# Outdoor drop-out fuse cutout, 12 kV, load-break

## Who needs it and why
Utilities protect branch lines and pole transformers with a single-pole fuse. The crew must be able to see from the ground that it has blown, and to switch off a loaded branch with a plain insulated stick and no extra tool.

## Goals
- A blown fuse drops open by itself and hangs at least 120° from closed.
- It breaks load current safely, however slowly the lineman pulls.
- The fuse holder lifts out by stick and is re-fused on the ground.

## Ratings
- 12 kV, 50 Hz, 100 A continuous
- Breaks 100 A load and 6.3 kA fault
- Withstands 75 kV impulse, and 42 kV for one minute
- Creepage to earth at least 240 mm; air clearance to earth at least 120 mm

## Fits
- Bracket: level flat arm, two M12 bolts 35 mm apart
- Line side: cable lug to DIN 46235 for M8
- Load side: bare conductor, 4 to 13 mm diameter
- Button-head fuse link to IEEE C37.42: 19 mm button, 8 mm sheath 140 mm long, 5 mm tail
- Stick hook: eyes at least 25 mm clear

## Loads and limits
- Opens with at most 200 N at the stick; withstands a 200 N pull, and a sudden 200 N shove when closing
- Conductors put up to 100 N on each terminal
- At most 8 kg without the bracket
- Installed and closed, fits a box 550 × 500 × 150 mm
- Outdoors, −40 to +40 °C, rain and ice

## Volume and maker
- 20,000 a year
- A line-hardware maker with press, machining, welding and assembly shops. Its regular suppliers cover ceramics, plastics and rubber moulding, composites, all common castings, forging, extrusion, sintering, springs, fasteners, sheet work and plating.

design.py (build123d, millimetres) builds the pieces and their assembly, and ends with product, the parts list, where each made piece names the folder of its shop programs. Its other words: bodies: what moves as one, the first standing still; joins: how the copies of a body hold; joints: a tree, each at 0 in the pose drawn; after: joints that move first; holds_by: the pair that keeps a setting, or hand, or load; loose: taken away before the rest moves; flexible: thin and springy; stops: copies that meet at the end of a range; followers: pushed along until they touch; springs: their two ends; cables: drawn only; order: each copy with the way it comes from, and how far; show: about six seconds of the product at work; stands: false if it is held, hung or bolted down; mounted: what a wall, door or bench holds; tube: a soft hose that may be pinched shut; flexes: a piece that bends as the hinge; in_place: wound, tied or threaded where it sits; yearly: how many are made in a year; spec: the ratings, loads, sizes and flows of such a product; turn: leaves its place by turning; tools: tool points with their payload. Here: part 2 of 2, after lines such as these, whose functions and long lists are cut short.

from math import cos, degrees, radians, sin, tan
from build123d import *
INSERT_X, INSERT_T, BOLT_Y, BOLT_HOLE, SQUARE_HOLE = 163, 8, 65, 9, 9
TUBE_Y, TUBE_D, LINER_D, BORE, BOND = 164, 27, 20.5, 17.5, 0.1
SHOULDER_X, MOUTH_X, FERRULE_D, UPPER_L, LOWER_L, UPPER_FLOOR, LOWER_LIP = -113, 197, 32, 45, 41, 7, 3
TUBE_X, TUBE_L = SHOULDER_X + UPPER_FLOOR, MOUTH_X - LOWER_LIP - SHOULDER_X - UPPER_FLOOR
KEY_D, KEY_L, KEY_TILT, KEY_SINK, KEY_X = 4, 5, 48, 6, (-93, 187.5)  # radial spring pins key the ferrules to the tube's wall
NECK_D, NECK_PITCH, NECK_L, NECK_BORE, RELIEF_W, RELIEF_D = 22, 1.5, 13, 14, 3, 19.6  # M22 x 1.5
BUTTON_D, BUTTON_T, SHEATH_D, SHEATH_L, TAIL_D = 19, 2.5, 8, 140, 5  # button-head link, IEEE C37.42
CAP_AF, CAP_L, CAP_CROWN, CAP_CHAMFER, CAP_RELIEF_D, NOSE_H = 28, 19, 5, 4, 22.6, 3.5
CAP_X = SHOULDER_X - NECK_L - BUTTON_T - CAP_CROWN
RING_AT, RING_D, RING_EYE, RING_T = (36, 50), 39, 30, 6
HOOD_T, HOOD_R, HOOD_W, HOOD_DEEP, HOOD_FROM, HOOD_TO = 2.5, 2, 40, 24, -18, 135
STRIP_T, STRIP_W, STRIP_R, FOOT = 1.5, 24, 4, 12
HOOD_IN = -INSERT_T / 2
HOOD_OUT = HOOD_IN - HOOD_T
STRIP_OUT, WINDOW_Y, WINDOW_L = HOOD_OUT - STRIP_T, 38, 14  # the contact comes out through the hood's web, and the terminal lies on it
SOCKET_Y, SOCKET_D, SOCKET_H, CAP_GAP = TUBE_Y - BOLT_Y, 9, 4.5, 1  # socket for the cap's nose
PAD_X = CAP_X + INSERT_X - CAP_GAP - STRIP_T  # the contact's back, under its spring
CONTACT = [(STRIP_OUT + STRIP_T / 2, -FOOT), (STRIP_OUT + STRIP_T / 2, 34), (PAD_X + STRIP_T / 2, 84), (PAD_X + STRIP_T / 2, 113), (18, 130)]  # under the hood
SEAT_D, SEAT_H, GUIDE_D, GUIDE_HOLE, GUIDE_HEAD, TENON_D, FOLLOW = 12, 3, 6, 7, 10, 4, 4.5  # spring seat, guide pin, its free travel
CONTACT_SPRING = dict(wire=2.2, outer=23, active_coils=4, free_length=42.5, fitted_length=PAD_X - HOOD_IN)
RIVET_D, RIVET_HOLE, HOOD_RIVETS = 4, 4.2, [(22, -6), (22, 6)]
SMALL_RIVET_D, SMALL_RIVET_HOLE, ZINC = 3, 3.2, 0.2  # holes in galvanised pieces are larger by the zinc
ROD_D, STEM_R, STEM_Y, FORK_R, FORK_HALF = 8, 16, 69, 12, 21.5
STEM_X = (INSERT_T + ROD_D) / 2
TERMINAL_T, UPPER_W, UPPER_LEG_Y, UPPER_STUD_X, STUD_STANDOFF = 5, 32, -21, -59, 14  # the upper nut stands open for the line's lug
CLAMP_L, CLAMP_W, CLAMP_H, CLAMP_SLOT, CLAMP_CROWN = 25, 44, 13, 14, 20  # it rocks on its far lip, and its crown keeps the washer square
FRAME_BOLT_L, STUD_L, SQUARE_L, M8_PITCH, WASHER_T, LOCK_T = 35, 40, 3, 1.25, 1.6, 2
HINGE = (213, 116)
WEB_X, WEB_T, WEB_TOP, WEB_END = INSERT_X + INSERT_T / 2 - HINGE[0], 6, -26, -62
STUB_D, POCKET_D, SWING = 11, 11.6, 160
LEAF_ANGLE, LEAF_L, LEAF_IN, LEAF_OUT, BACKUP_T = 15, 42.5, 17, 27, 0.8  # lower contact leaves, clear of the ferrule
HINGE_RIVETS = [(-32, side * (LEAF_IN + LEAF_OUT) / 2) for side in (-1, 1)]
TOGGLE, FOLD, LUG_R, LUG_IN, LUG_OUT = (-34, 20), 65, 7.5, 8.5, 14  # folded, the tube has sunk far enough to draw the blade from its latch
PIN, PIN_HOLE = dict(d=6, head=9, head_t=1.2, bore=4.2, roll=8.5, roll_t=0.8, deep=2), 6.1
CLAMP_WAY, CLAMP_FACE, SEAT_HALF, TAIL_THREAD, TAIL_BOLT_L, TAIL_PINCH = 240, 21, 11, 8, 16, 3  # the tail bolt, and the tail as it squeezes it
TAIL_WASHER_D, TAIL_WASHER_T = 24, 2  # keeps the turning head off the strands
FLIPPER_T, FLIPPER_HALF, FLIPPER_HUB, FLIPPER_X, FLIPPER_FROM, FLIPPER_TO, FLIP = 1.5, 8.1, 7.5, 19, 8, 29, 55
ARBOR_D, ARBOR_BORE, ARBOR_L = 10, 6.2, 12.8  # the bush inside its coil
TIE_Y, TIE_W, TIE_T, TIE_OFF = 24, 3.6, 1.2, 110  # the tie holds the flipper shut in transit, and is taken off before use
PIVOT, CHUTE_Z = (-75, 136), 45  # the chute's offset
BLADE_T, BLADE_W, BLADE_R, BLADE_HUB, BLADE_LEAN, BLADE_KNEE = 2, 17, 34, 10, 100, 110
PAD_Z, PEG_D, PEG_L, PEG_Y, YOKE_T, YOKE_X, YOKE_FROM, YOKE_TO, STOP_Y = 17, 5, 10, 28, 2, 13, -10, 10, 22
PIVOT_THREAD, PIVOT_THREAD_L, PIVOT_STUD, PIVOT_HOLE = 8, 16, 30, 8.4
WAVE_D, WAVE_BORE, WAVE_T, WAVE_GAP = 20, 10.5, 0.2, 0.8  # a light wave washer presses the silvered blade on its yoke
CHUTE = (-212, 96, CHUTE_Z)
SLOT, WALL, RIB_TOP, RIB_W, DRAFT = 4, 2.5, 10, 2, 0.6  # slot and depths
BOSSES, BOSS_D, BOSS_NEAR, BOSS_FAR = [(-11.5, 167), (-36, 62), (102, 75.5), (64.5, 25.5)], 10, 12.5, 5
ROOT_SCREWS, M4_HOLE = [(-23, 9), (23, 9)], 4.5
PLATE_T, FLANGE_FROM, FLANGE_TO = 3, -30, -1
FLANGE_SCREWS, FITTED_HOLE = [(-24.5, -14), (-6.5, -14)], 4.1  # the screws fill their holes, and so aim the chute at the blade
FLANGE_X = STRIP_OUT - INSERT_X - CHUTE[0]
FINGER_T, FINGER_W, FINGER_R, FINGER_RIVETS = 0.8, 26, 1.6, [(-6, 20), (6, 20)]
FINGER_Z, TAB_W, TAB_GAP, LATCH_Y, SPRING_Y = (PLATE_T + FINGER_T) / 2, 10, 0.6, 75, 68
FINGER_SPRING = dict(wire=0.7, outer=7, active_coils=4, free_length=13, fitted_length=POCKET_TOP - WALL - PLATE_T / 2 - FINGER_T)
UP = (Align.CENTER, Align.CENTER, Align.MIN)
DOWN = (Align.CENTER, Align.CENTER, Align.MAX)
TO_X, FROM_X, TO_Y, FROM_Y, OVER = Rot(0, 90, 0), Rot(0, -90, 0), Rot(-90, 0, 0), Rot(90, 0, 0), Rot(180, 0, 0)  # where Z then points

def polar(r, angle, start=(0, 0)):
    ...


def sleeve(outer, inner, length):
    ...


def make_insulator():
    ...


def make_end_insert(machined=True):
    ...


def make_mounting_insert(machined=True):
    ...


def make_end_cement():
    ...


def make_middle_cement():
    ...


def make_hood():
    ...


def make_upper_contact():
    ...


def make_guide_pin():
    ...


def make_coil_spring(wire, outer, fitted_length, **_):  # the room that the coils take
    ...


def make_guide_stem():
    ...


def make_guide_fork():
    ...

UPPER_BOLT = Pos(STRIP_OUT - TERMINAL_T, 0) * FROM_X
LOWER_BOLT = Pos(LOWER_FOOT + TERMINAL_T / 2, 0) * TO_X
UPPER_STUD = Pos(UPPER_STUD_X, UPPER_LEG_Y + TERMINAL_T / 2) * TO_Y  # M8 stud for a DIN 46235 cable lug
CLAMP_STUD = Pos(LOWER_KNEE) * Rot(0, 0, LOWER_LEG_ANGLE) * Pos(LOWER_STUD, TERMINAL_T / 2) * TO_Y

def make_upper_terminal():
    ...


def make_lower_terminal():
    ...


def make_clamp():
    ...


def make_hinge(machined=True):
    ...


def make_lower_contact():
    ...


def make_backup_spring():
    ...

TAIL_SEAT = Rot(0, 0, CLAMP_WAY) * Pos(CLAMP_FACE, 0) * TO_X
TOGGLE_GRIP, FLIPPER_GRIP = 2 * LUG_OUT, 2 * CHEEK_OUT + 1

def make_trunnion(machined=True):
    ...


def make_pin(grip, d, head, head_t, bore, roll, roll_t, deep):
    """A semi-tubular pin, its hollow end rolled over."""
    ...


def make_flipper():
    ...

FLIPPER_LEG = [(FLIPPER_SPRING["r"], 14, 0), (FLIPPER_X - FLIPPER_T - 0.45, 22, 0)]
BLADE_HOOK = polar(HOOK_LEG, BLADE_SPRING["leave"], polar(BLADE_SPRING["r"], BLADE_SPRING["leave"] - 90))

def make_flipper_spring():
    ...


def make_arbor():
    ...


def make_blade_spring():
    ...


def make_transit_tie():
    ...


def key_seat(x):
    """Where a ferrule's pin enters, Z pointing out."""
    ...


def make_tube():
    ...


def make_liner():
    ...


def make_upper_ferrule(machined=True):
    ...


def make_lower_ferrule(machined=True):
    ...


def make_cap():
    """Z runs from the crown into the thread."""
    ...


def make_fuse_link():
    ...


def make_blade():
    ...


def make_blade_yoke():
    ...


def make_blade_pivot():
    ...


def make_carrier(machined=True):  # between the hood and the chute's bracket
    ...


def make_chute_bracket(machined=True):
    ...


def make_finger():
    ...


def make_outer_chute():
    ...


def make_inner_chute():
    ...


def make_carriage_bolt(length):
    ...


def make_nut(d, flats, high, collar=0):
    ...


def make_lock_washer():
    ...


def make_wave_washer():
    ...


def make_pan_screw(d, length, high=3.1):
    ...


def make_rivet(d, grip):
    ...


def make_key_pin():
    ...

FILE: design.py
def make_tail_bolt():
    with BuildPart() as bolt:
        with BuildSketch():
            RegularPolygon(6.5, 6, major_radius=False, rotation=30)
        extrude(amount=8)
        Cylinder(9, 1.2, align=UP)
        with Locations((0, 0, 1.2)):
            Cone(9, 6.4, 1.1, align=UP)
        Cylinder(TAIL_THREAD / 2, TAIL_BOLT_L, align=DOWN)
    return bolt.part


STAND = Pos(0, 0, 119.3) * Rot(0, 31, 0) * FROM_Y
HEAD, HEEL, AXLE = STAND * Pos(-INSERT_X, BOLT_Y), STAND * Pos(INSERT_X, BOLT_Y), STAND * Pos(HINGE)
TUBE, ARM, ROOT = STAND * Pos(0, TUBE_Y), STAND * Pos(PIVOT), STAND * Pos(CHUTE)
HOOD_GRIP, HINGE_GRIP, FINGER_GRIP = PLATE_T + HOOD_T + STRIP_T, WEB_T + STRIP_T + BACKUP_T, PLATE_T + 2 * FINGER_T
BLADE_COIL_Z, FLIPPER_COIL_Z = 22, -5.4

if __name__ == "__main__":
    end_insert, end_cement, backup, finger, finger_spring = make_end_insert(), make_end_cement(), make_backup_spring(), make_finger(), make_coil_spring(**FINGER_SPRING)
    frame_bolt, stud, nut, lock, washer = make_carriage_bolt(FRAME_BOLT_L), make_carriage_bolt(STUD_L), make_nut(8, 13, 6.8), make_lock_washer(), sleeve(16, 8.4, WASHER_T)
    root_screw, flange_screw, boss_screw, small_nut, key_pin = make_pan_screw(4, 16), make_pan_screw(4, 12), make_pan_screw(4.2, 16, 3.5), make_nut(4, 7, 3.2, 1.8), make_key_pin()
    hood_rivet, hinge_rivet, finger_rivet = make_rivet(RIVET_D, HOOD_GRIP), make_rivet(SMALL_RIVET_D, HINGE_GRIP), make_rivet(SMALL_RIVET_D, FINGER_GRIP)
    ends, sides = [STAND * Pos(side * INSERT_X, 0) for side in (-1, 1)], [ROOT, ROOT * Rot(0, 180, 0)]
    studs = [HEAD * UPPER_STUD * Pos(0, 0, -STUD_STANDOFF) * OVER, HEEL * CLAMP_STUD * Pos(0, 0, -TERMINAL_T - CLAMP_H) * OVER]
    seats = [HEAD * Pos(STEM_X + ROD_D / 2, 0) * TO_X, HEEL * Pos(-INSERT_T / 2, 0) * FROM_X, *[s * Pos(0, 0, WASHER_T) for s in studs]]
    assembly = Compound(children=[
        STAND * make_insulator(),  # Insulator-1
        STAND * make_mounting_insert(),  # Mounting insert-1
        STAND * make_middle_cement(),  # Middle cement-1
        *[place * end_insert for place in ends],  # End insert
        *[place * end_cement for place in ends],  # End cement
        HEAD * make_hood(),  # Hood-1
        HEAD * make_upper_contact(),  # Upper contact-1
        HEAD * Pos(PAD_X - SOCKET_H, SOCKET_Y) * FROM_X * make_guide_pin(),  # Guide pin-1
        HEAD * Pos(HOOD_IN, SOCKET_Y) * TO_X * make_coil_spring(**CONTACT_SPRING),  # Contact spring-1
        HEAD * make_carrier(),  # Carrier-1
        *[HEAD * Pos(STRIP_OUT - PLATE_T, y, z) * FROM_X * hood_rivet for y, z in HOOD_RIVETS],  # Hood rivet
        HEAD * make_guide_stem(),  # Guide stem-1
        HEAD * make_guide_fork(),  # Guide fork-1
        HEAD * make_upper_terminal(),  # Upper terminal-1
        HEEL * make_lower_terminal(),  # Lower terminal-1
        HEEL * CLAMP_STUD * Pos(0, 0, -TERMINAL_T) * OVER * make_clamp(),  # Conductor clamp-1
        *[place * frame_bolt for place in (HEAD * UPPER_BOLT, HEEL * LOWER_BOLT)],  # Frame bolt
        *[place * stud for place in (HEAD * UPPER_STUD, HEEL * CLAMP_STUD)],  # Terminal bolt
        *[place * washer for place in studs],  # Washer
        *[place * lock for place in seats],  # Lock washer
        *[place * Pos(0, 0, LOCK_T) * nut for place in seats],  # Nut
        AXLE * make_hinge(),  # Hinge-1
        AXLE * make_lower_contact(),  # Lower contact-1
        *[AXLE * Pos(0, 0, z) * backup for _, z in HINGE_RIVETS],  # Backup spring
        *[AXLE * Pos(WEB_X, y, z) * FROM_X * hinge_rivet for y, z in HINGE_RIVETS],  # Hinge rivet
        ROOT * make_chute_bracket(),  # Chute bracket-1
        *[ROOT * Pos(FLANGE_X - PLATE_T, y, z) * FROM_X * flange_screw for y, z in FLANGE_SCREWS],  # Bracket screw
        *[ROOT * Pos(FLANGE_X + PLATE_T, y, z) * TO_X * small_nut for y, z in FLANGE_SCREWS],  # Small nut
        *[place * finger for place in sides],  # Finger
        *[ROOT * Pos(x, y, FINGER_GRIP / 2) * finger_rivet for x, y in FINGER_RIVETS],  # Finger rivet
        *[place * Pos(0, SPRING_Y, FINGER_GRIP / 2) * finger_spring for place in sides],  # Finger spring
        ROOT * make_outer_chute(),  # Outer chute half-1
        ROOT * make_inner_chute(),  # Inner chute half-1
        *[ROOT * Pos(x, y, SLOT / 2 + WALL) * root_screw for x, y in ROOT_SCREWS],  # Root screw
        *[ROOT * Pos(x, y, -SLOT / 2 - WALL) * OVER * small_nut for x, y in ROOT_SCREWS],  # Small nut
        *[ROOT * Pos(x, y, -BOSS_FAR) * OVER * boss_screw for x, y in BOSSES],  # Edge screw
        AXLE * make_trunnion(),  # Trunnion-1
        AXLE * make_pin(FLIPPER_GRIP, **PIN),  # Flipper pin-1
        AXLE * make_flipper(),  # Flipper-1
        AXLE * Pos(0, 0, FLIPPER_COIL_Z) * make_flipper_spring(),  # Flipper spring-1
        AXLE * Pos(0, 0, -ARBOR_L / 2) * make_arbor(),  # Spring arbor-1
        AXLE * TAIL_SEAT * Pos(0, 0, TAIL_PINCH) * sleeve(TAIL_WASHER_D, 8.4, TAIL_WASHER_T),  # Tail washer-1
        AXLE * TAIL_SEAT * Pos(0, 0, TAIL_PINCH + TAIL_WASHER_T) * make_tail_bolt(),  # Tail bolt-1
        AXLE * make_transit_tie(),  # Transit tie-1
        AXLE * Pos(TOGGLE) * make_pin(TOGGLE_GRIP, **PIN),  # Toggle pin-1
        TUBE * Pos(TUBE_X, 0) * make_tube(),  # Fuse tube-1
        TUBE * Pos(TUBE_X, 0) * TO_X * make_liner(),  # Liner-1
        TUBE * Pos(SHOULDER_X, 0) * make_upper_ferrule(),  # Upper ferrule-1
        TUBE * Pos(MOUTH_X, 0) * make_lower_ferrule(),  # Lower ferrule-1
        *[TUBE * key_seat(x) * Pos(0, 0, -KEY_L) * key_pin for x in KEY_X],  # Ferrule pin
        TUBE * Pos(SHOULDER_X - NECK_L, 0) * TO_X * make_fuse_link(),  # Fuse link-1
        TUBE * Pos(CAP_X, 0) * TO_X * make_cap(),  # Cap-1
        ARM * make_blade_yoke(),  # Blade yoke-1
        ARM * Pos(0, 0, PAD_Z + YOKE_T) * make_blade_pivot(),  # Blade pivot-1
        ARM * OVER * make_nut(8, 13, 6.8, 2.4),  # Pivot nut-1
        ARM * Pos(0, 0, BLADE_COIL_Z) * make_blade_spring(),  # Blade spring-1
        ARM * Pos(0, 0, CHUTE_Z) * make_blade(),  # Blade-1
        ARM * Pos(0, 0, CHUTE_Z + BLADE_T / 2) * make_wave_washer(),  # Wave washer-1
    ])


def at(place, *point):
    return list((place * Pos(*point)).position)


def way(*direction, place=STAND):
    return list((place * Pos(*direction)).position - place.position)


def made(material, finish, *names, **more):
    return {name: {"folder": name.lower().replace(" ", "_"), "material": material, "finish": finish, **more} for name in names}


def thread(male, d, pitch, start, end):
    return {"threads": [{"male": male, "d": d, "pitch": pitch, "from": list(start), "to": list(end)}]}


def carriage_bolt(length, grams):
    return {"bought": f"carriage bolt M8 x {length}, short square neck, class 8.8, full thread, galvanised", "material": "zinc steel", "finish": "zinc steel", "grams": grams,
            **thread(True, 8, M8_PITCH, (0, 0, -length), (0, 0, -6))}


def copies(name, count):
    return [f"{name}-{k + 1}" for k in range(count)]


def put(direction, travel, *names, place=STAND):
    return {"put": list(names), "from": way(*direction, place=place), "travel": travel}


def first(name):
    return {"put": [name]}


X, Y, Z, NX, NY, NZ = (1, 0, 0), (0, 1, 0), (0, 0, 1), (-1, 0, 0), (0, -1, 0), (0, 0, -1)
CLOCKWISE, BRONZE = way(*NZ), "#9c7a3c bronze"
FLEX_Y = 32  # the upper contact bends here as the cap passes under it
FLEX = round(degrees(FOLLOW / (SOCKET_Y - FLEX_Y + GUIDE_HEAD / 2)), 2)

product = {
    "name": "Load-break drop-out fuse cutout, 12 kV 100 A",
    "yearly": 20000,
    "pieces": {
        **made("porcelain", "#b4b8b6 glazed porcelain", "Insulator"),
        **made("cement", "grey", "Middle cement", "End cement"),
        **made("steel C45", "zinc steel", "Mounting insert", "End insert"),
        **made("structural steel S355", "zinc steel", "Guide stem", "Guide fork"),
        **made("mild steel S235", "zinc steel", "Hood", "Carrier", "Chute bracket"),
        **made("copper ETP", "tin", "Upper terminal", "Lower terminal"),
        **made("copper CuCr1Zr", "silver", "Upper contact"),
        **made("phosphor bronze", "silver", "Lower contact", "Blade"),
        **made("brass C260", "silver", "Blade yoke"),
        **made("brass C260", "brass", "Spring arbor"),
        **made("brass CC754S", "tin", "Conductor clamp"),
        **made("bronze CuAl10", BRONZE, "Hinge", "Lower ferrule"),
        **made("bronze CuAl10", BRONZE, "Trunnion", **thread(False, 8, M8_PITCH, at(TAIL_SEAT, 0, 0, 0), at(TAIL_SEAT, 0, 0, -12))),
        **made("bronze CuAl10", BRONZE, "Upper ferrule", **thread(True, NECK_D, NECK_PITCH, (-NECK_L, 0, 0), (-RELIEF_W, 0, 0))),
        **made("brass C360", "#6a6a64 tarnished silver", "Cap", **thread(False, NECK_D, NECK_PITCH, (0, 0, CAP_CROWN + RELIEF_W), (0, 0, CAP_L))),
        **made("filament-wound GRP", "#7f8c9e paint", "Fuse tube"),
        **made("insulation winding", "#8a5a44 plastic", "Liner"),  # of vulcanised fibre, which gives off the gas that quenches a fault's arc
        **made("acetal (POM)", "#c2c6cc plastic", "Outer chute half", "Inner chute half"),
        **made("phosphor bronze", "silver", "Finger", flexible=True),
        **made("stainless spring steel 301", "stainless steel", "Backup spring", flexible=True),
        **made("stainless spring steel 301", "stainless steel", "Flipper spring", "Blade spring", "Contact spring", "Finger spring"),
        **made("stainless steel 304", "stainless steel", "Flipper"),
        **made("stainless steel 304", "stainless steel", "Guide pin", "Toggle pin", "Flipper pin", set=True),
        **made("stainless steel 304", "stainless steel", "Blade pivot", **thread(True, PIVOT_THREAD, M8_PITCH, (0, 0, -PIVOT_STUD), (0, 0, PIVOT_THREAD_L - PIVOT_STUD))),
        "Fuse link": {"bought": "button-head fuse link 15 kV 100 A type K, with its stranded tail", "material": "copper", "finish": "tin", "grams": 60},
        "Transit tie": {"bought": "cable tie 3.6 x 140, nylon, 180 N", "material": "pa66", "finish": "natural white nylon", "grams": 0.7, "flexible": True},
        "Frame bolt": carriage_bolt(FRAME_BOLT_L, 18),
        "Terminal bolt": carriage_bolt(STUD_L, 20),
        "Tail bolt": {"bought": f"hex flange bolt M8 x {TAIL_BOLT_L}, DIN 6921, stainless A2", "material": "stainless steel 304", "finish": "stainless steel", "grams": 13,
                      **thread(True, 8, M8_PITCH, (0, 0, -TAIL_BOLT_L), (0, 0, 0))},
        "Lock washer": {"bought": "spring lock washer M8, DIN 127 B, 8.1 x 14.8 x 2", "material": "zinc steel", "finish": "zinc steel", "grams": 1.6},
        "Ferrule pin": {"bought": f"slotted spring pin ISO 8752 {KEY_D} x {KEY_L}, stainless", "material": "stainless spring steel 301", "finish": "stainless steel", "grams": 0.3},
        "Tail washer": {"bought": "large washer ISO7093 M8, 24 x 2, stainless A2", "material": "stainless steel 304", "finish": "stainless steel", "grams": 6.3},
        "Wave washer": {"bought": f"wave spring washer {WAVE_BORE} x {WAVE_D} x {WAVE_T}, for 10 mm shaft, 1.2 high free, 30 N at {WAVE_GAP}, stainless",
                        "material": "stainless spring steel 301", "finish": "stainless steel", "grams": 0.4, "flexible": True},
        "Washer": {"bought": "ISO7089 M8"},
        "Nut": {"bought": "ISO4032 M8"},
        **{name: {"bought": size, "finish": "stainless steel"} for name, size in {
            "Small nut": "ISO10511 M4", "Pivot nut": "ISO7040 M8", "Root screw": "ISO7045 M4x16", "Bracket screw": "ISO7045 M4x12", "Edge screw": "TAPPING 4.2x16",
            "Hood rivet": f"RIVET 4x{HOOD_GRIP:g}", "Hinge rivet": f"RIVET 3x{HINGE_GRIP:g}", "Finger rivet": f"RIVET 3x{FINGER_GRIP:g}"}.items()},
    },
    "bodies": {
        "frame": [],  # the terminal nuts run along their studs, and the upper stud is loose until it clamps a lug
        "trunnion": ["Trunnion-1", "Flipper pin-1", "Flipper spring-1", "Spring arbor-1", "Tail washer-1", "Tail bolt-1"],
        "tube": ["Fuse tube-1", "Liner-1", "Upper ferrule-1", "Lower ferrule-1", *copies("Ferrule pin", 2), "Toggle pin-1", "Fuse link-1", "Cap-1",
                 "Blade yoke-1", "Blade pivot-1", "Pivot nut-1", "Blade spring-1", "Wave washer-1"],
        "flipper": ["Flipper-1"],
        "blade": ["Blade-1"],
        "tie": ["Transit tie-1"],
        "contact": ["Upper contact-1", "Guide pin-1"],
    },
    "joins": [
        ["Middle cement-1", "Insulator-1", "glue"], ["Mounting insert-1", "Middle cement-1", "glue"],  # the cement keys rather than sticks
        *[[cement, other, "glue"] for cement, insert in zip(copies("End cement", 2), copies("End insert", 2)) for other in (insert, "Insulator-1")],
        ["Guide fork-1", "Guide stem-1", "weld"],  # arc-welded before galvanising
        ["Guide pin-1", "Upper contact-1", "stake"], ["Toggle pin-1", "Lower ferrule-1", "stake"], ["Flipper pin-1", "Trunnion-1", "stake"],
        *[[name, "Fuse tube-1", "glue"] for name in ("Liner-1", "Upper ferrule-1", "Lower ferrule-1")],  # epoxy
        ["Ferrule pin-1", "Upper ferrule-1", "press"], ["Ferrule pin-2", "Lower ferrule-1", "press"],
    ],
    "joints": [
        # Shut, the holder is latched by its cap in the sprung contact; open, it hangs by its weight, and lifts out of the pockets from 60 degrees on
        {"name": "swing", "type": "hinge", "on": "frame", "moves": "trunnion", "at": at(AXLE, 0, 0), "axis": CLOCKWISE, "range": [0, SWING], "holds_by": "hand"},
        # The tie is cut off and thrown away
        {"name": "tie", "type": "slide", "on": "trunnion", "moves": "tie", "at": at(AXLE, 0, TIE_Y), "axis": way(*Y), "range": [0, TIE_OFF], "loose": True},
        # The link's tail holds the flipper against its spring until the element melts; the flipper's hooks hold the toggle only so long
        {"name": "flipper", "type": "hinge", "on": "trunnion", "moves": "flipper", "at": at(AXLE, 0, 0), "axis": CLOCKWISE, "range": [0, FLIP], "holds_by": "load"},
        # On a fault the toggle folds from the shut position, while the trunnion turns as far
        {"name": "toggle", "type": "hinge", "on": "trunnion", "moves": "tube", "at": at(AXLE, *TOGGLE), "axis": way(*Z), "range": [0, FOLD],
         "after": {"flipper": FLIP, "swing": 90}, "holds_by": ["Flipper-1", "Lower ferrule-1"]},
        # The tabs let the blade go at 40 degrees, and it has no stop beyond
        {"name": "blade", "type": "hinge", "on": "tube", "moves": "blade", "at": at(ARM, 0, 0, CHUTE_Z), "axis": way(*Z), "range": [0, 46]},
        # The contact's root stays clamped, only its free length bends, and only its spring limits the lift
        {"name": "contact", "type": "hinge", "on": "frame", "moves": "contact", "flexes": "Upper contact-1", "at": at(HEAD, CONTACT[0][0], FLEX_Y), "axis": way(*Z), "range": [-FLEX, 3]},
    ],
    "followers": [{"joint": "contact", "between": ["Upper contact-1", "Cap-1"], "toward": -1},
                  {"joint": "blade", "between": ["Blade-1", *copies("Finger", 2)], "toward": -1}],
    "stops": [{"joint": "swing", "at": 0, "between": ["Upper ferrule-1", "Guide stem-1"]}, {"joint": "swing", "at": SWING, "between": ["Trunnion-1", "Hinge-1"]},
              {"joint": "toggle", "at": 0, "between": ["Lower ferrule-1", "Trunnion-1"]}, {"joint": "toggle", "at": FOLD, "between": ["Lower ferrule-1", "Trunnion-1"]},
              {"joint": "flipper", "at": FLIP, "between": ["Flipper-1", "Trunnion-1"]}, {"joint": "blade", "at": 0, "between": ["Blade-1", "Blade yoke-1"]},
              {"joint": "contact", "at": -FLEX, "between": ["Guide pin-1", "Hood-1"]}],
    "springs": [
        {"copy": "Contact spring-1", "from": ["frame", at(HEAD, HOOD_IN, SOCKET_Y)], "to": ["contact", at(HEAD, PAD_X, SOCKET_Y)]},
        {"copy": "Flipper spring-1", "from": ["trunnion", at(AXLE, -12.7, 6.5, FLIPPER_COIL_Z)], "to": ["flipper", at(AXLE, *FLIPPER_LEG[-1][:2], -FLIPPER_COIL_Z)]},
        {"copy": "Blade spring-1", "from": ["tube", at(ARM, PEG_D / 2 + 1, PEG_Y, BLADE_COIL_Z)], "to": ["blade", at(ARM, *BLADE_HOOK, CHUTE_Z)]},
    ],
    # The tail is part of the bought link; the tail bolt clamps it, and on a fault it parts and is thrown out
    "cables": [{"d": TAIL_D, "finish": "tin", "through": [  # the link's tail, over the flipper and round the tail bolt
        ["tube", at(TUBE, SHOULDER_X - NECK_L + SHEATH_L, 0), way(*X)], ["tube", at(TUBE, MOUTH_X, -5.5), way(1, -0.15, 0)],
        ["flipper", at(AXLE, 15, 37.4), way(*X)], ["flipper", at(AXLE, FLIPPER_X + 3.4, 28), way(*NY)], ["flipper", at(AXLE, FLIPPER_X + 2.6, FLIPPER_FROM), way(-0.2, -1, 0)],
        ["trunnion", at(AXLE, 10, -11), way(-0.6, -0.8, 0)],
        ["trunnion", at(AXLE * TAIL_SEAT, 0, 11, TAIL_PINCH / 2), way(0, -1, 0.4, place=AXLE * TAIL_SEAT)],
        ["trunnion", at(AXLE * TAIL_SEAT, 6.5, 0, TAIL_PINCH / 2), way(*NY, place=AXLE * TAIL_SEAT)],
        ["trunnion", at(AXLE * TAIL_SEAT, -3, -5.8, TAIL_PINCH / 2), way(-1, 0.6, 0, place=AXLE * TAIL_SEAT)]]}],
    "order": [
        first("Insulator-1"), put(NY, 60, "Mounting insert-1"), put(Y, 60, *copies("End insert", 2)),
        *[{"put": [name], "in_place": "poured"} for name in ("Middle cement-1", *copies("End cement", 2))],
        {"group": "hood", "steps": [first("Hood-1"), put(X, 40, "Contact spring-1"),
                                    {**put((*polar(1, 45), 0), 60, "Upper contact-1"), "turn": {"at": at(HEAD, HOOD_OUT, WINDOW_Y), "axis": CLOCKWISE, "angle": 45}},
                                    put(NX, 45, "Guide pin-1"), put(NX, 20, "Carrier-1"), put(NX, 20, *copies("Hood rivet", 2))]},
        {"group": "guide", "steps": [first("Guide stem-1"), put(NY, 70, "Guide fork-1")]},
        put(NX, 60, "@hood"), put(NX, 20, "Upper terminal-1"), put(X, 60, "@guide"), put(NX, 45, "Frame bolt-1"), put(X, 20, "Lock washer-1"), put(X, 20, "Nut-1"),
        put(Y, 45, "Terminal bolt-1"), put(NY, 30, "Washer-1"), put(NY, 30, "Lock washer-3"), put(NY, 30, "Nut-3"),
        {"group": "hinge", "steps": [first("Hinge-1"), put(X, 80, "Lower contact-1"), put(X, 80, *copies("Backup spring", 2)), put(NX, 20, *copies("Hinge rivet", 2))]},
        {"group": "terminal", "steps": [first("Lower terminal-1"), put(Z, 45, "Terminal bolt-2", place=HEEL * CLAMP_STUD),
                                        *[put(NZ, 40, name, place=HEEL * CLAMP_STUD) for name in ("Conductor clamp-1", "Washer-2", "Lock washer-4", "Nut-4")]]},
        put(X, 40, "@hinge"), put(X, 70, "@terminal"), put(X, 70, "Frame bolt-2"), put(NX, 20, "Lock washer-2"), put(NX, 20, "Nut-2"),
        {"group": "chute", "steps": [first("Chute bracket-1"), put(Z, 20, "Finger-1"), put(NZ, 30, "Finger-2"), put(Z, 20, *copies("Finger rivet", 2)),
                                     put(Z, 20, "Finger spring-1"), put(Z, 30, "Outer chute half-1"), put(NZ, 30, "Finger spring-2"), put(NZ, 40, "Inner chute half-1"),
                                     put(Z, 25, *copies("Root screw", 2)), put(NZ, 20, "Small nut-3", "Small nut-4"), put(NZ, 20, *copies("Edge screw", 4))]},
        put(Z, 60, "@chute"), put(NX, 20, *copies("Bracket screw", 2)), put(X, 15, *copies("Small nut", 2)),
        {"group": "holder", "steps": [
            first("Fuse tube-1"), put(X, TUBE_L + 5, "Liner-1"), put(NX, 45, "Upper ferrule-1"), put(X, 45, "Lower ferrule-1"), put(Z, 30, *copies("Ferrule pin", 2), place=TUBE * key_seat(0)),
            put(Z, 20, "Blade yoke-1"), put(Z, 20, "Blade-1"), put((-0.4, -1, 0), 45, "Blade spring-1"), put(Z, 10, "Wave washer-1"), put(Z, 65, "Blade pivot-1"), put(NZ, 25, "Pivot nut-1"),
            {"put": ["Trunnion-1"], "from": way(*NY), "travel": 40}, put(NZ, 45, "Toggle pin-1"),
            {"group": "ejector", "steps": [first("Flipper spring-1"), put(Z, 20, "Spring arbor-1")]},
            put((1, 1, 0), 25, "@ejector"), put((1, 0.6, 0), 30, "Flipper-1"), put(NZ, 75, "Flipper pin-1"), {"put": ["Transit tie-1"], "in_place": "tied"},
            put(NX, SHEATH_L + 5, "Fuse link-1"), put(NX, 20, "Cap-1"), *[put(Z, 20, name, place=AXLE * TAIL_SEAT) for name in ("Tail washer-1", "Tail bolt-1")]]},
        # As the holder swings shut, the cap lifts the upper contact and the blade spreads the fingers
        {"put": ["@holder"], "turn": {"at": at(AXLE, 0, 0), "axis": CLOCKWISE, "angle": 120}, "path": [way(-34, 0, 0), way(0, 80, 0)]},
    ],
    "show": [{"move": {"tie": TIE_OFF}, "seconds": 0.5}, {"move": {"swing": 17}, "seconds": 1.2}, {"move": {"swing": 45}, "seconds": 0.6}, {"move": {"swing": 0}, "seconds": 1},
             {"move": {"flipper": FLIP}, "seconds": 0.4}, {"move": {"toggle": FOLD, "swing": FOLD}, "seconds": 0.8}, {"move": {"swing": SWING, "toggle": 0}, "seconds": 1.5}],
    "stands": False,
    "mounted": ["Mounting insert-1"],
    "spec": {"volts": 12000, "amps": 100, "hz": 50, "ka": 6.3, "bil_kv": 75, "watts_lost": 15, "cooling": "AN",
             "mates": [["Mounting insert-1", "holes 35"], ["Terminal bolt-1", "stud M8"]],
             "swap": {"pull": way(*NX), "grip": "Trunnion-1", "release": "swing", "live": True, "tools": True},
             "loads": [{"on": "Upper ferrule-1", "newtons": 200, "way": way(*Y), "at": at(TUBE, SHOULDER_X + RING_AT[0], RING_AT[1])}]},
}
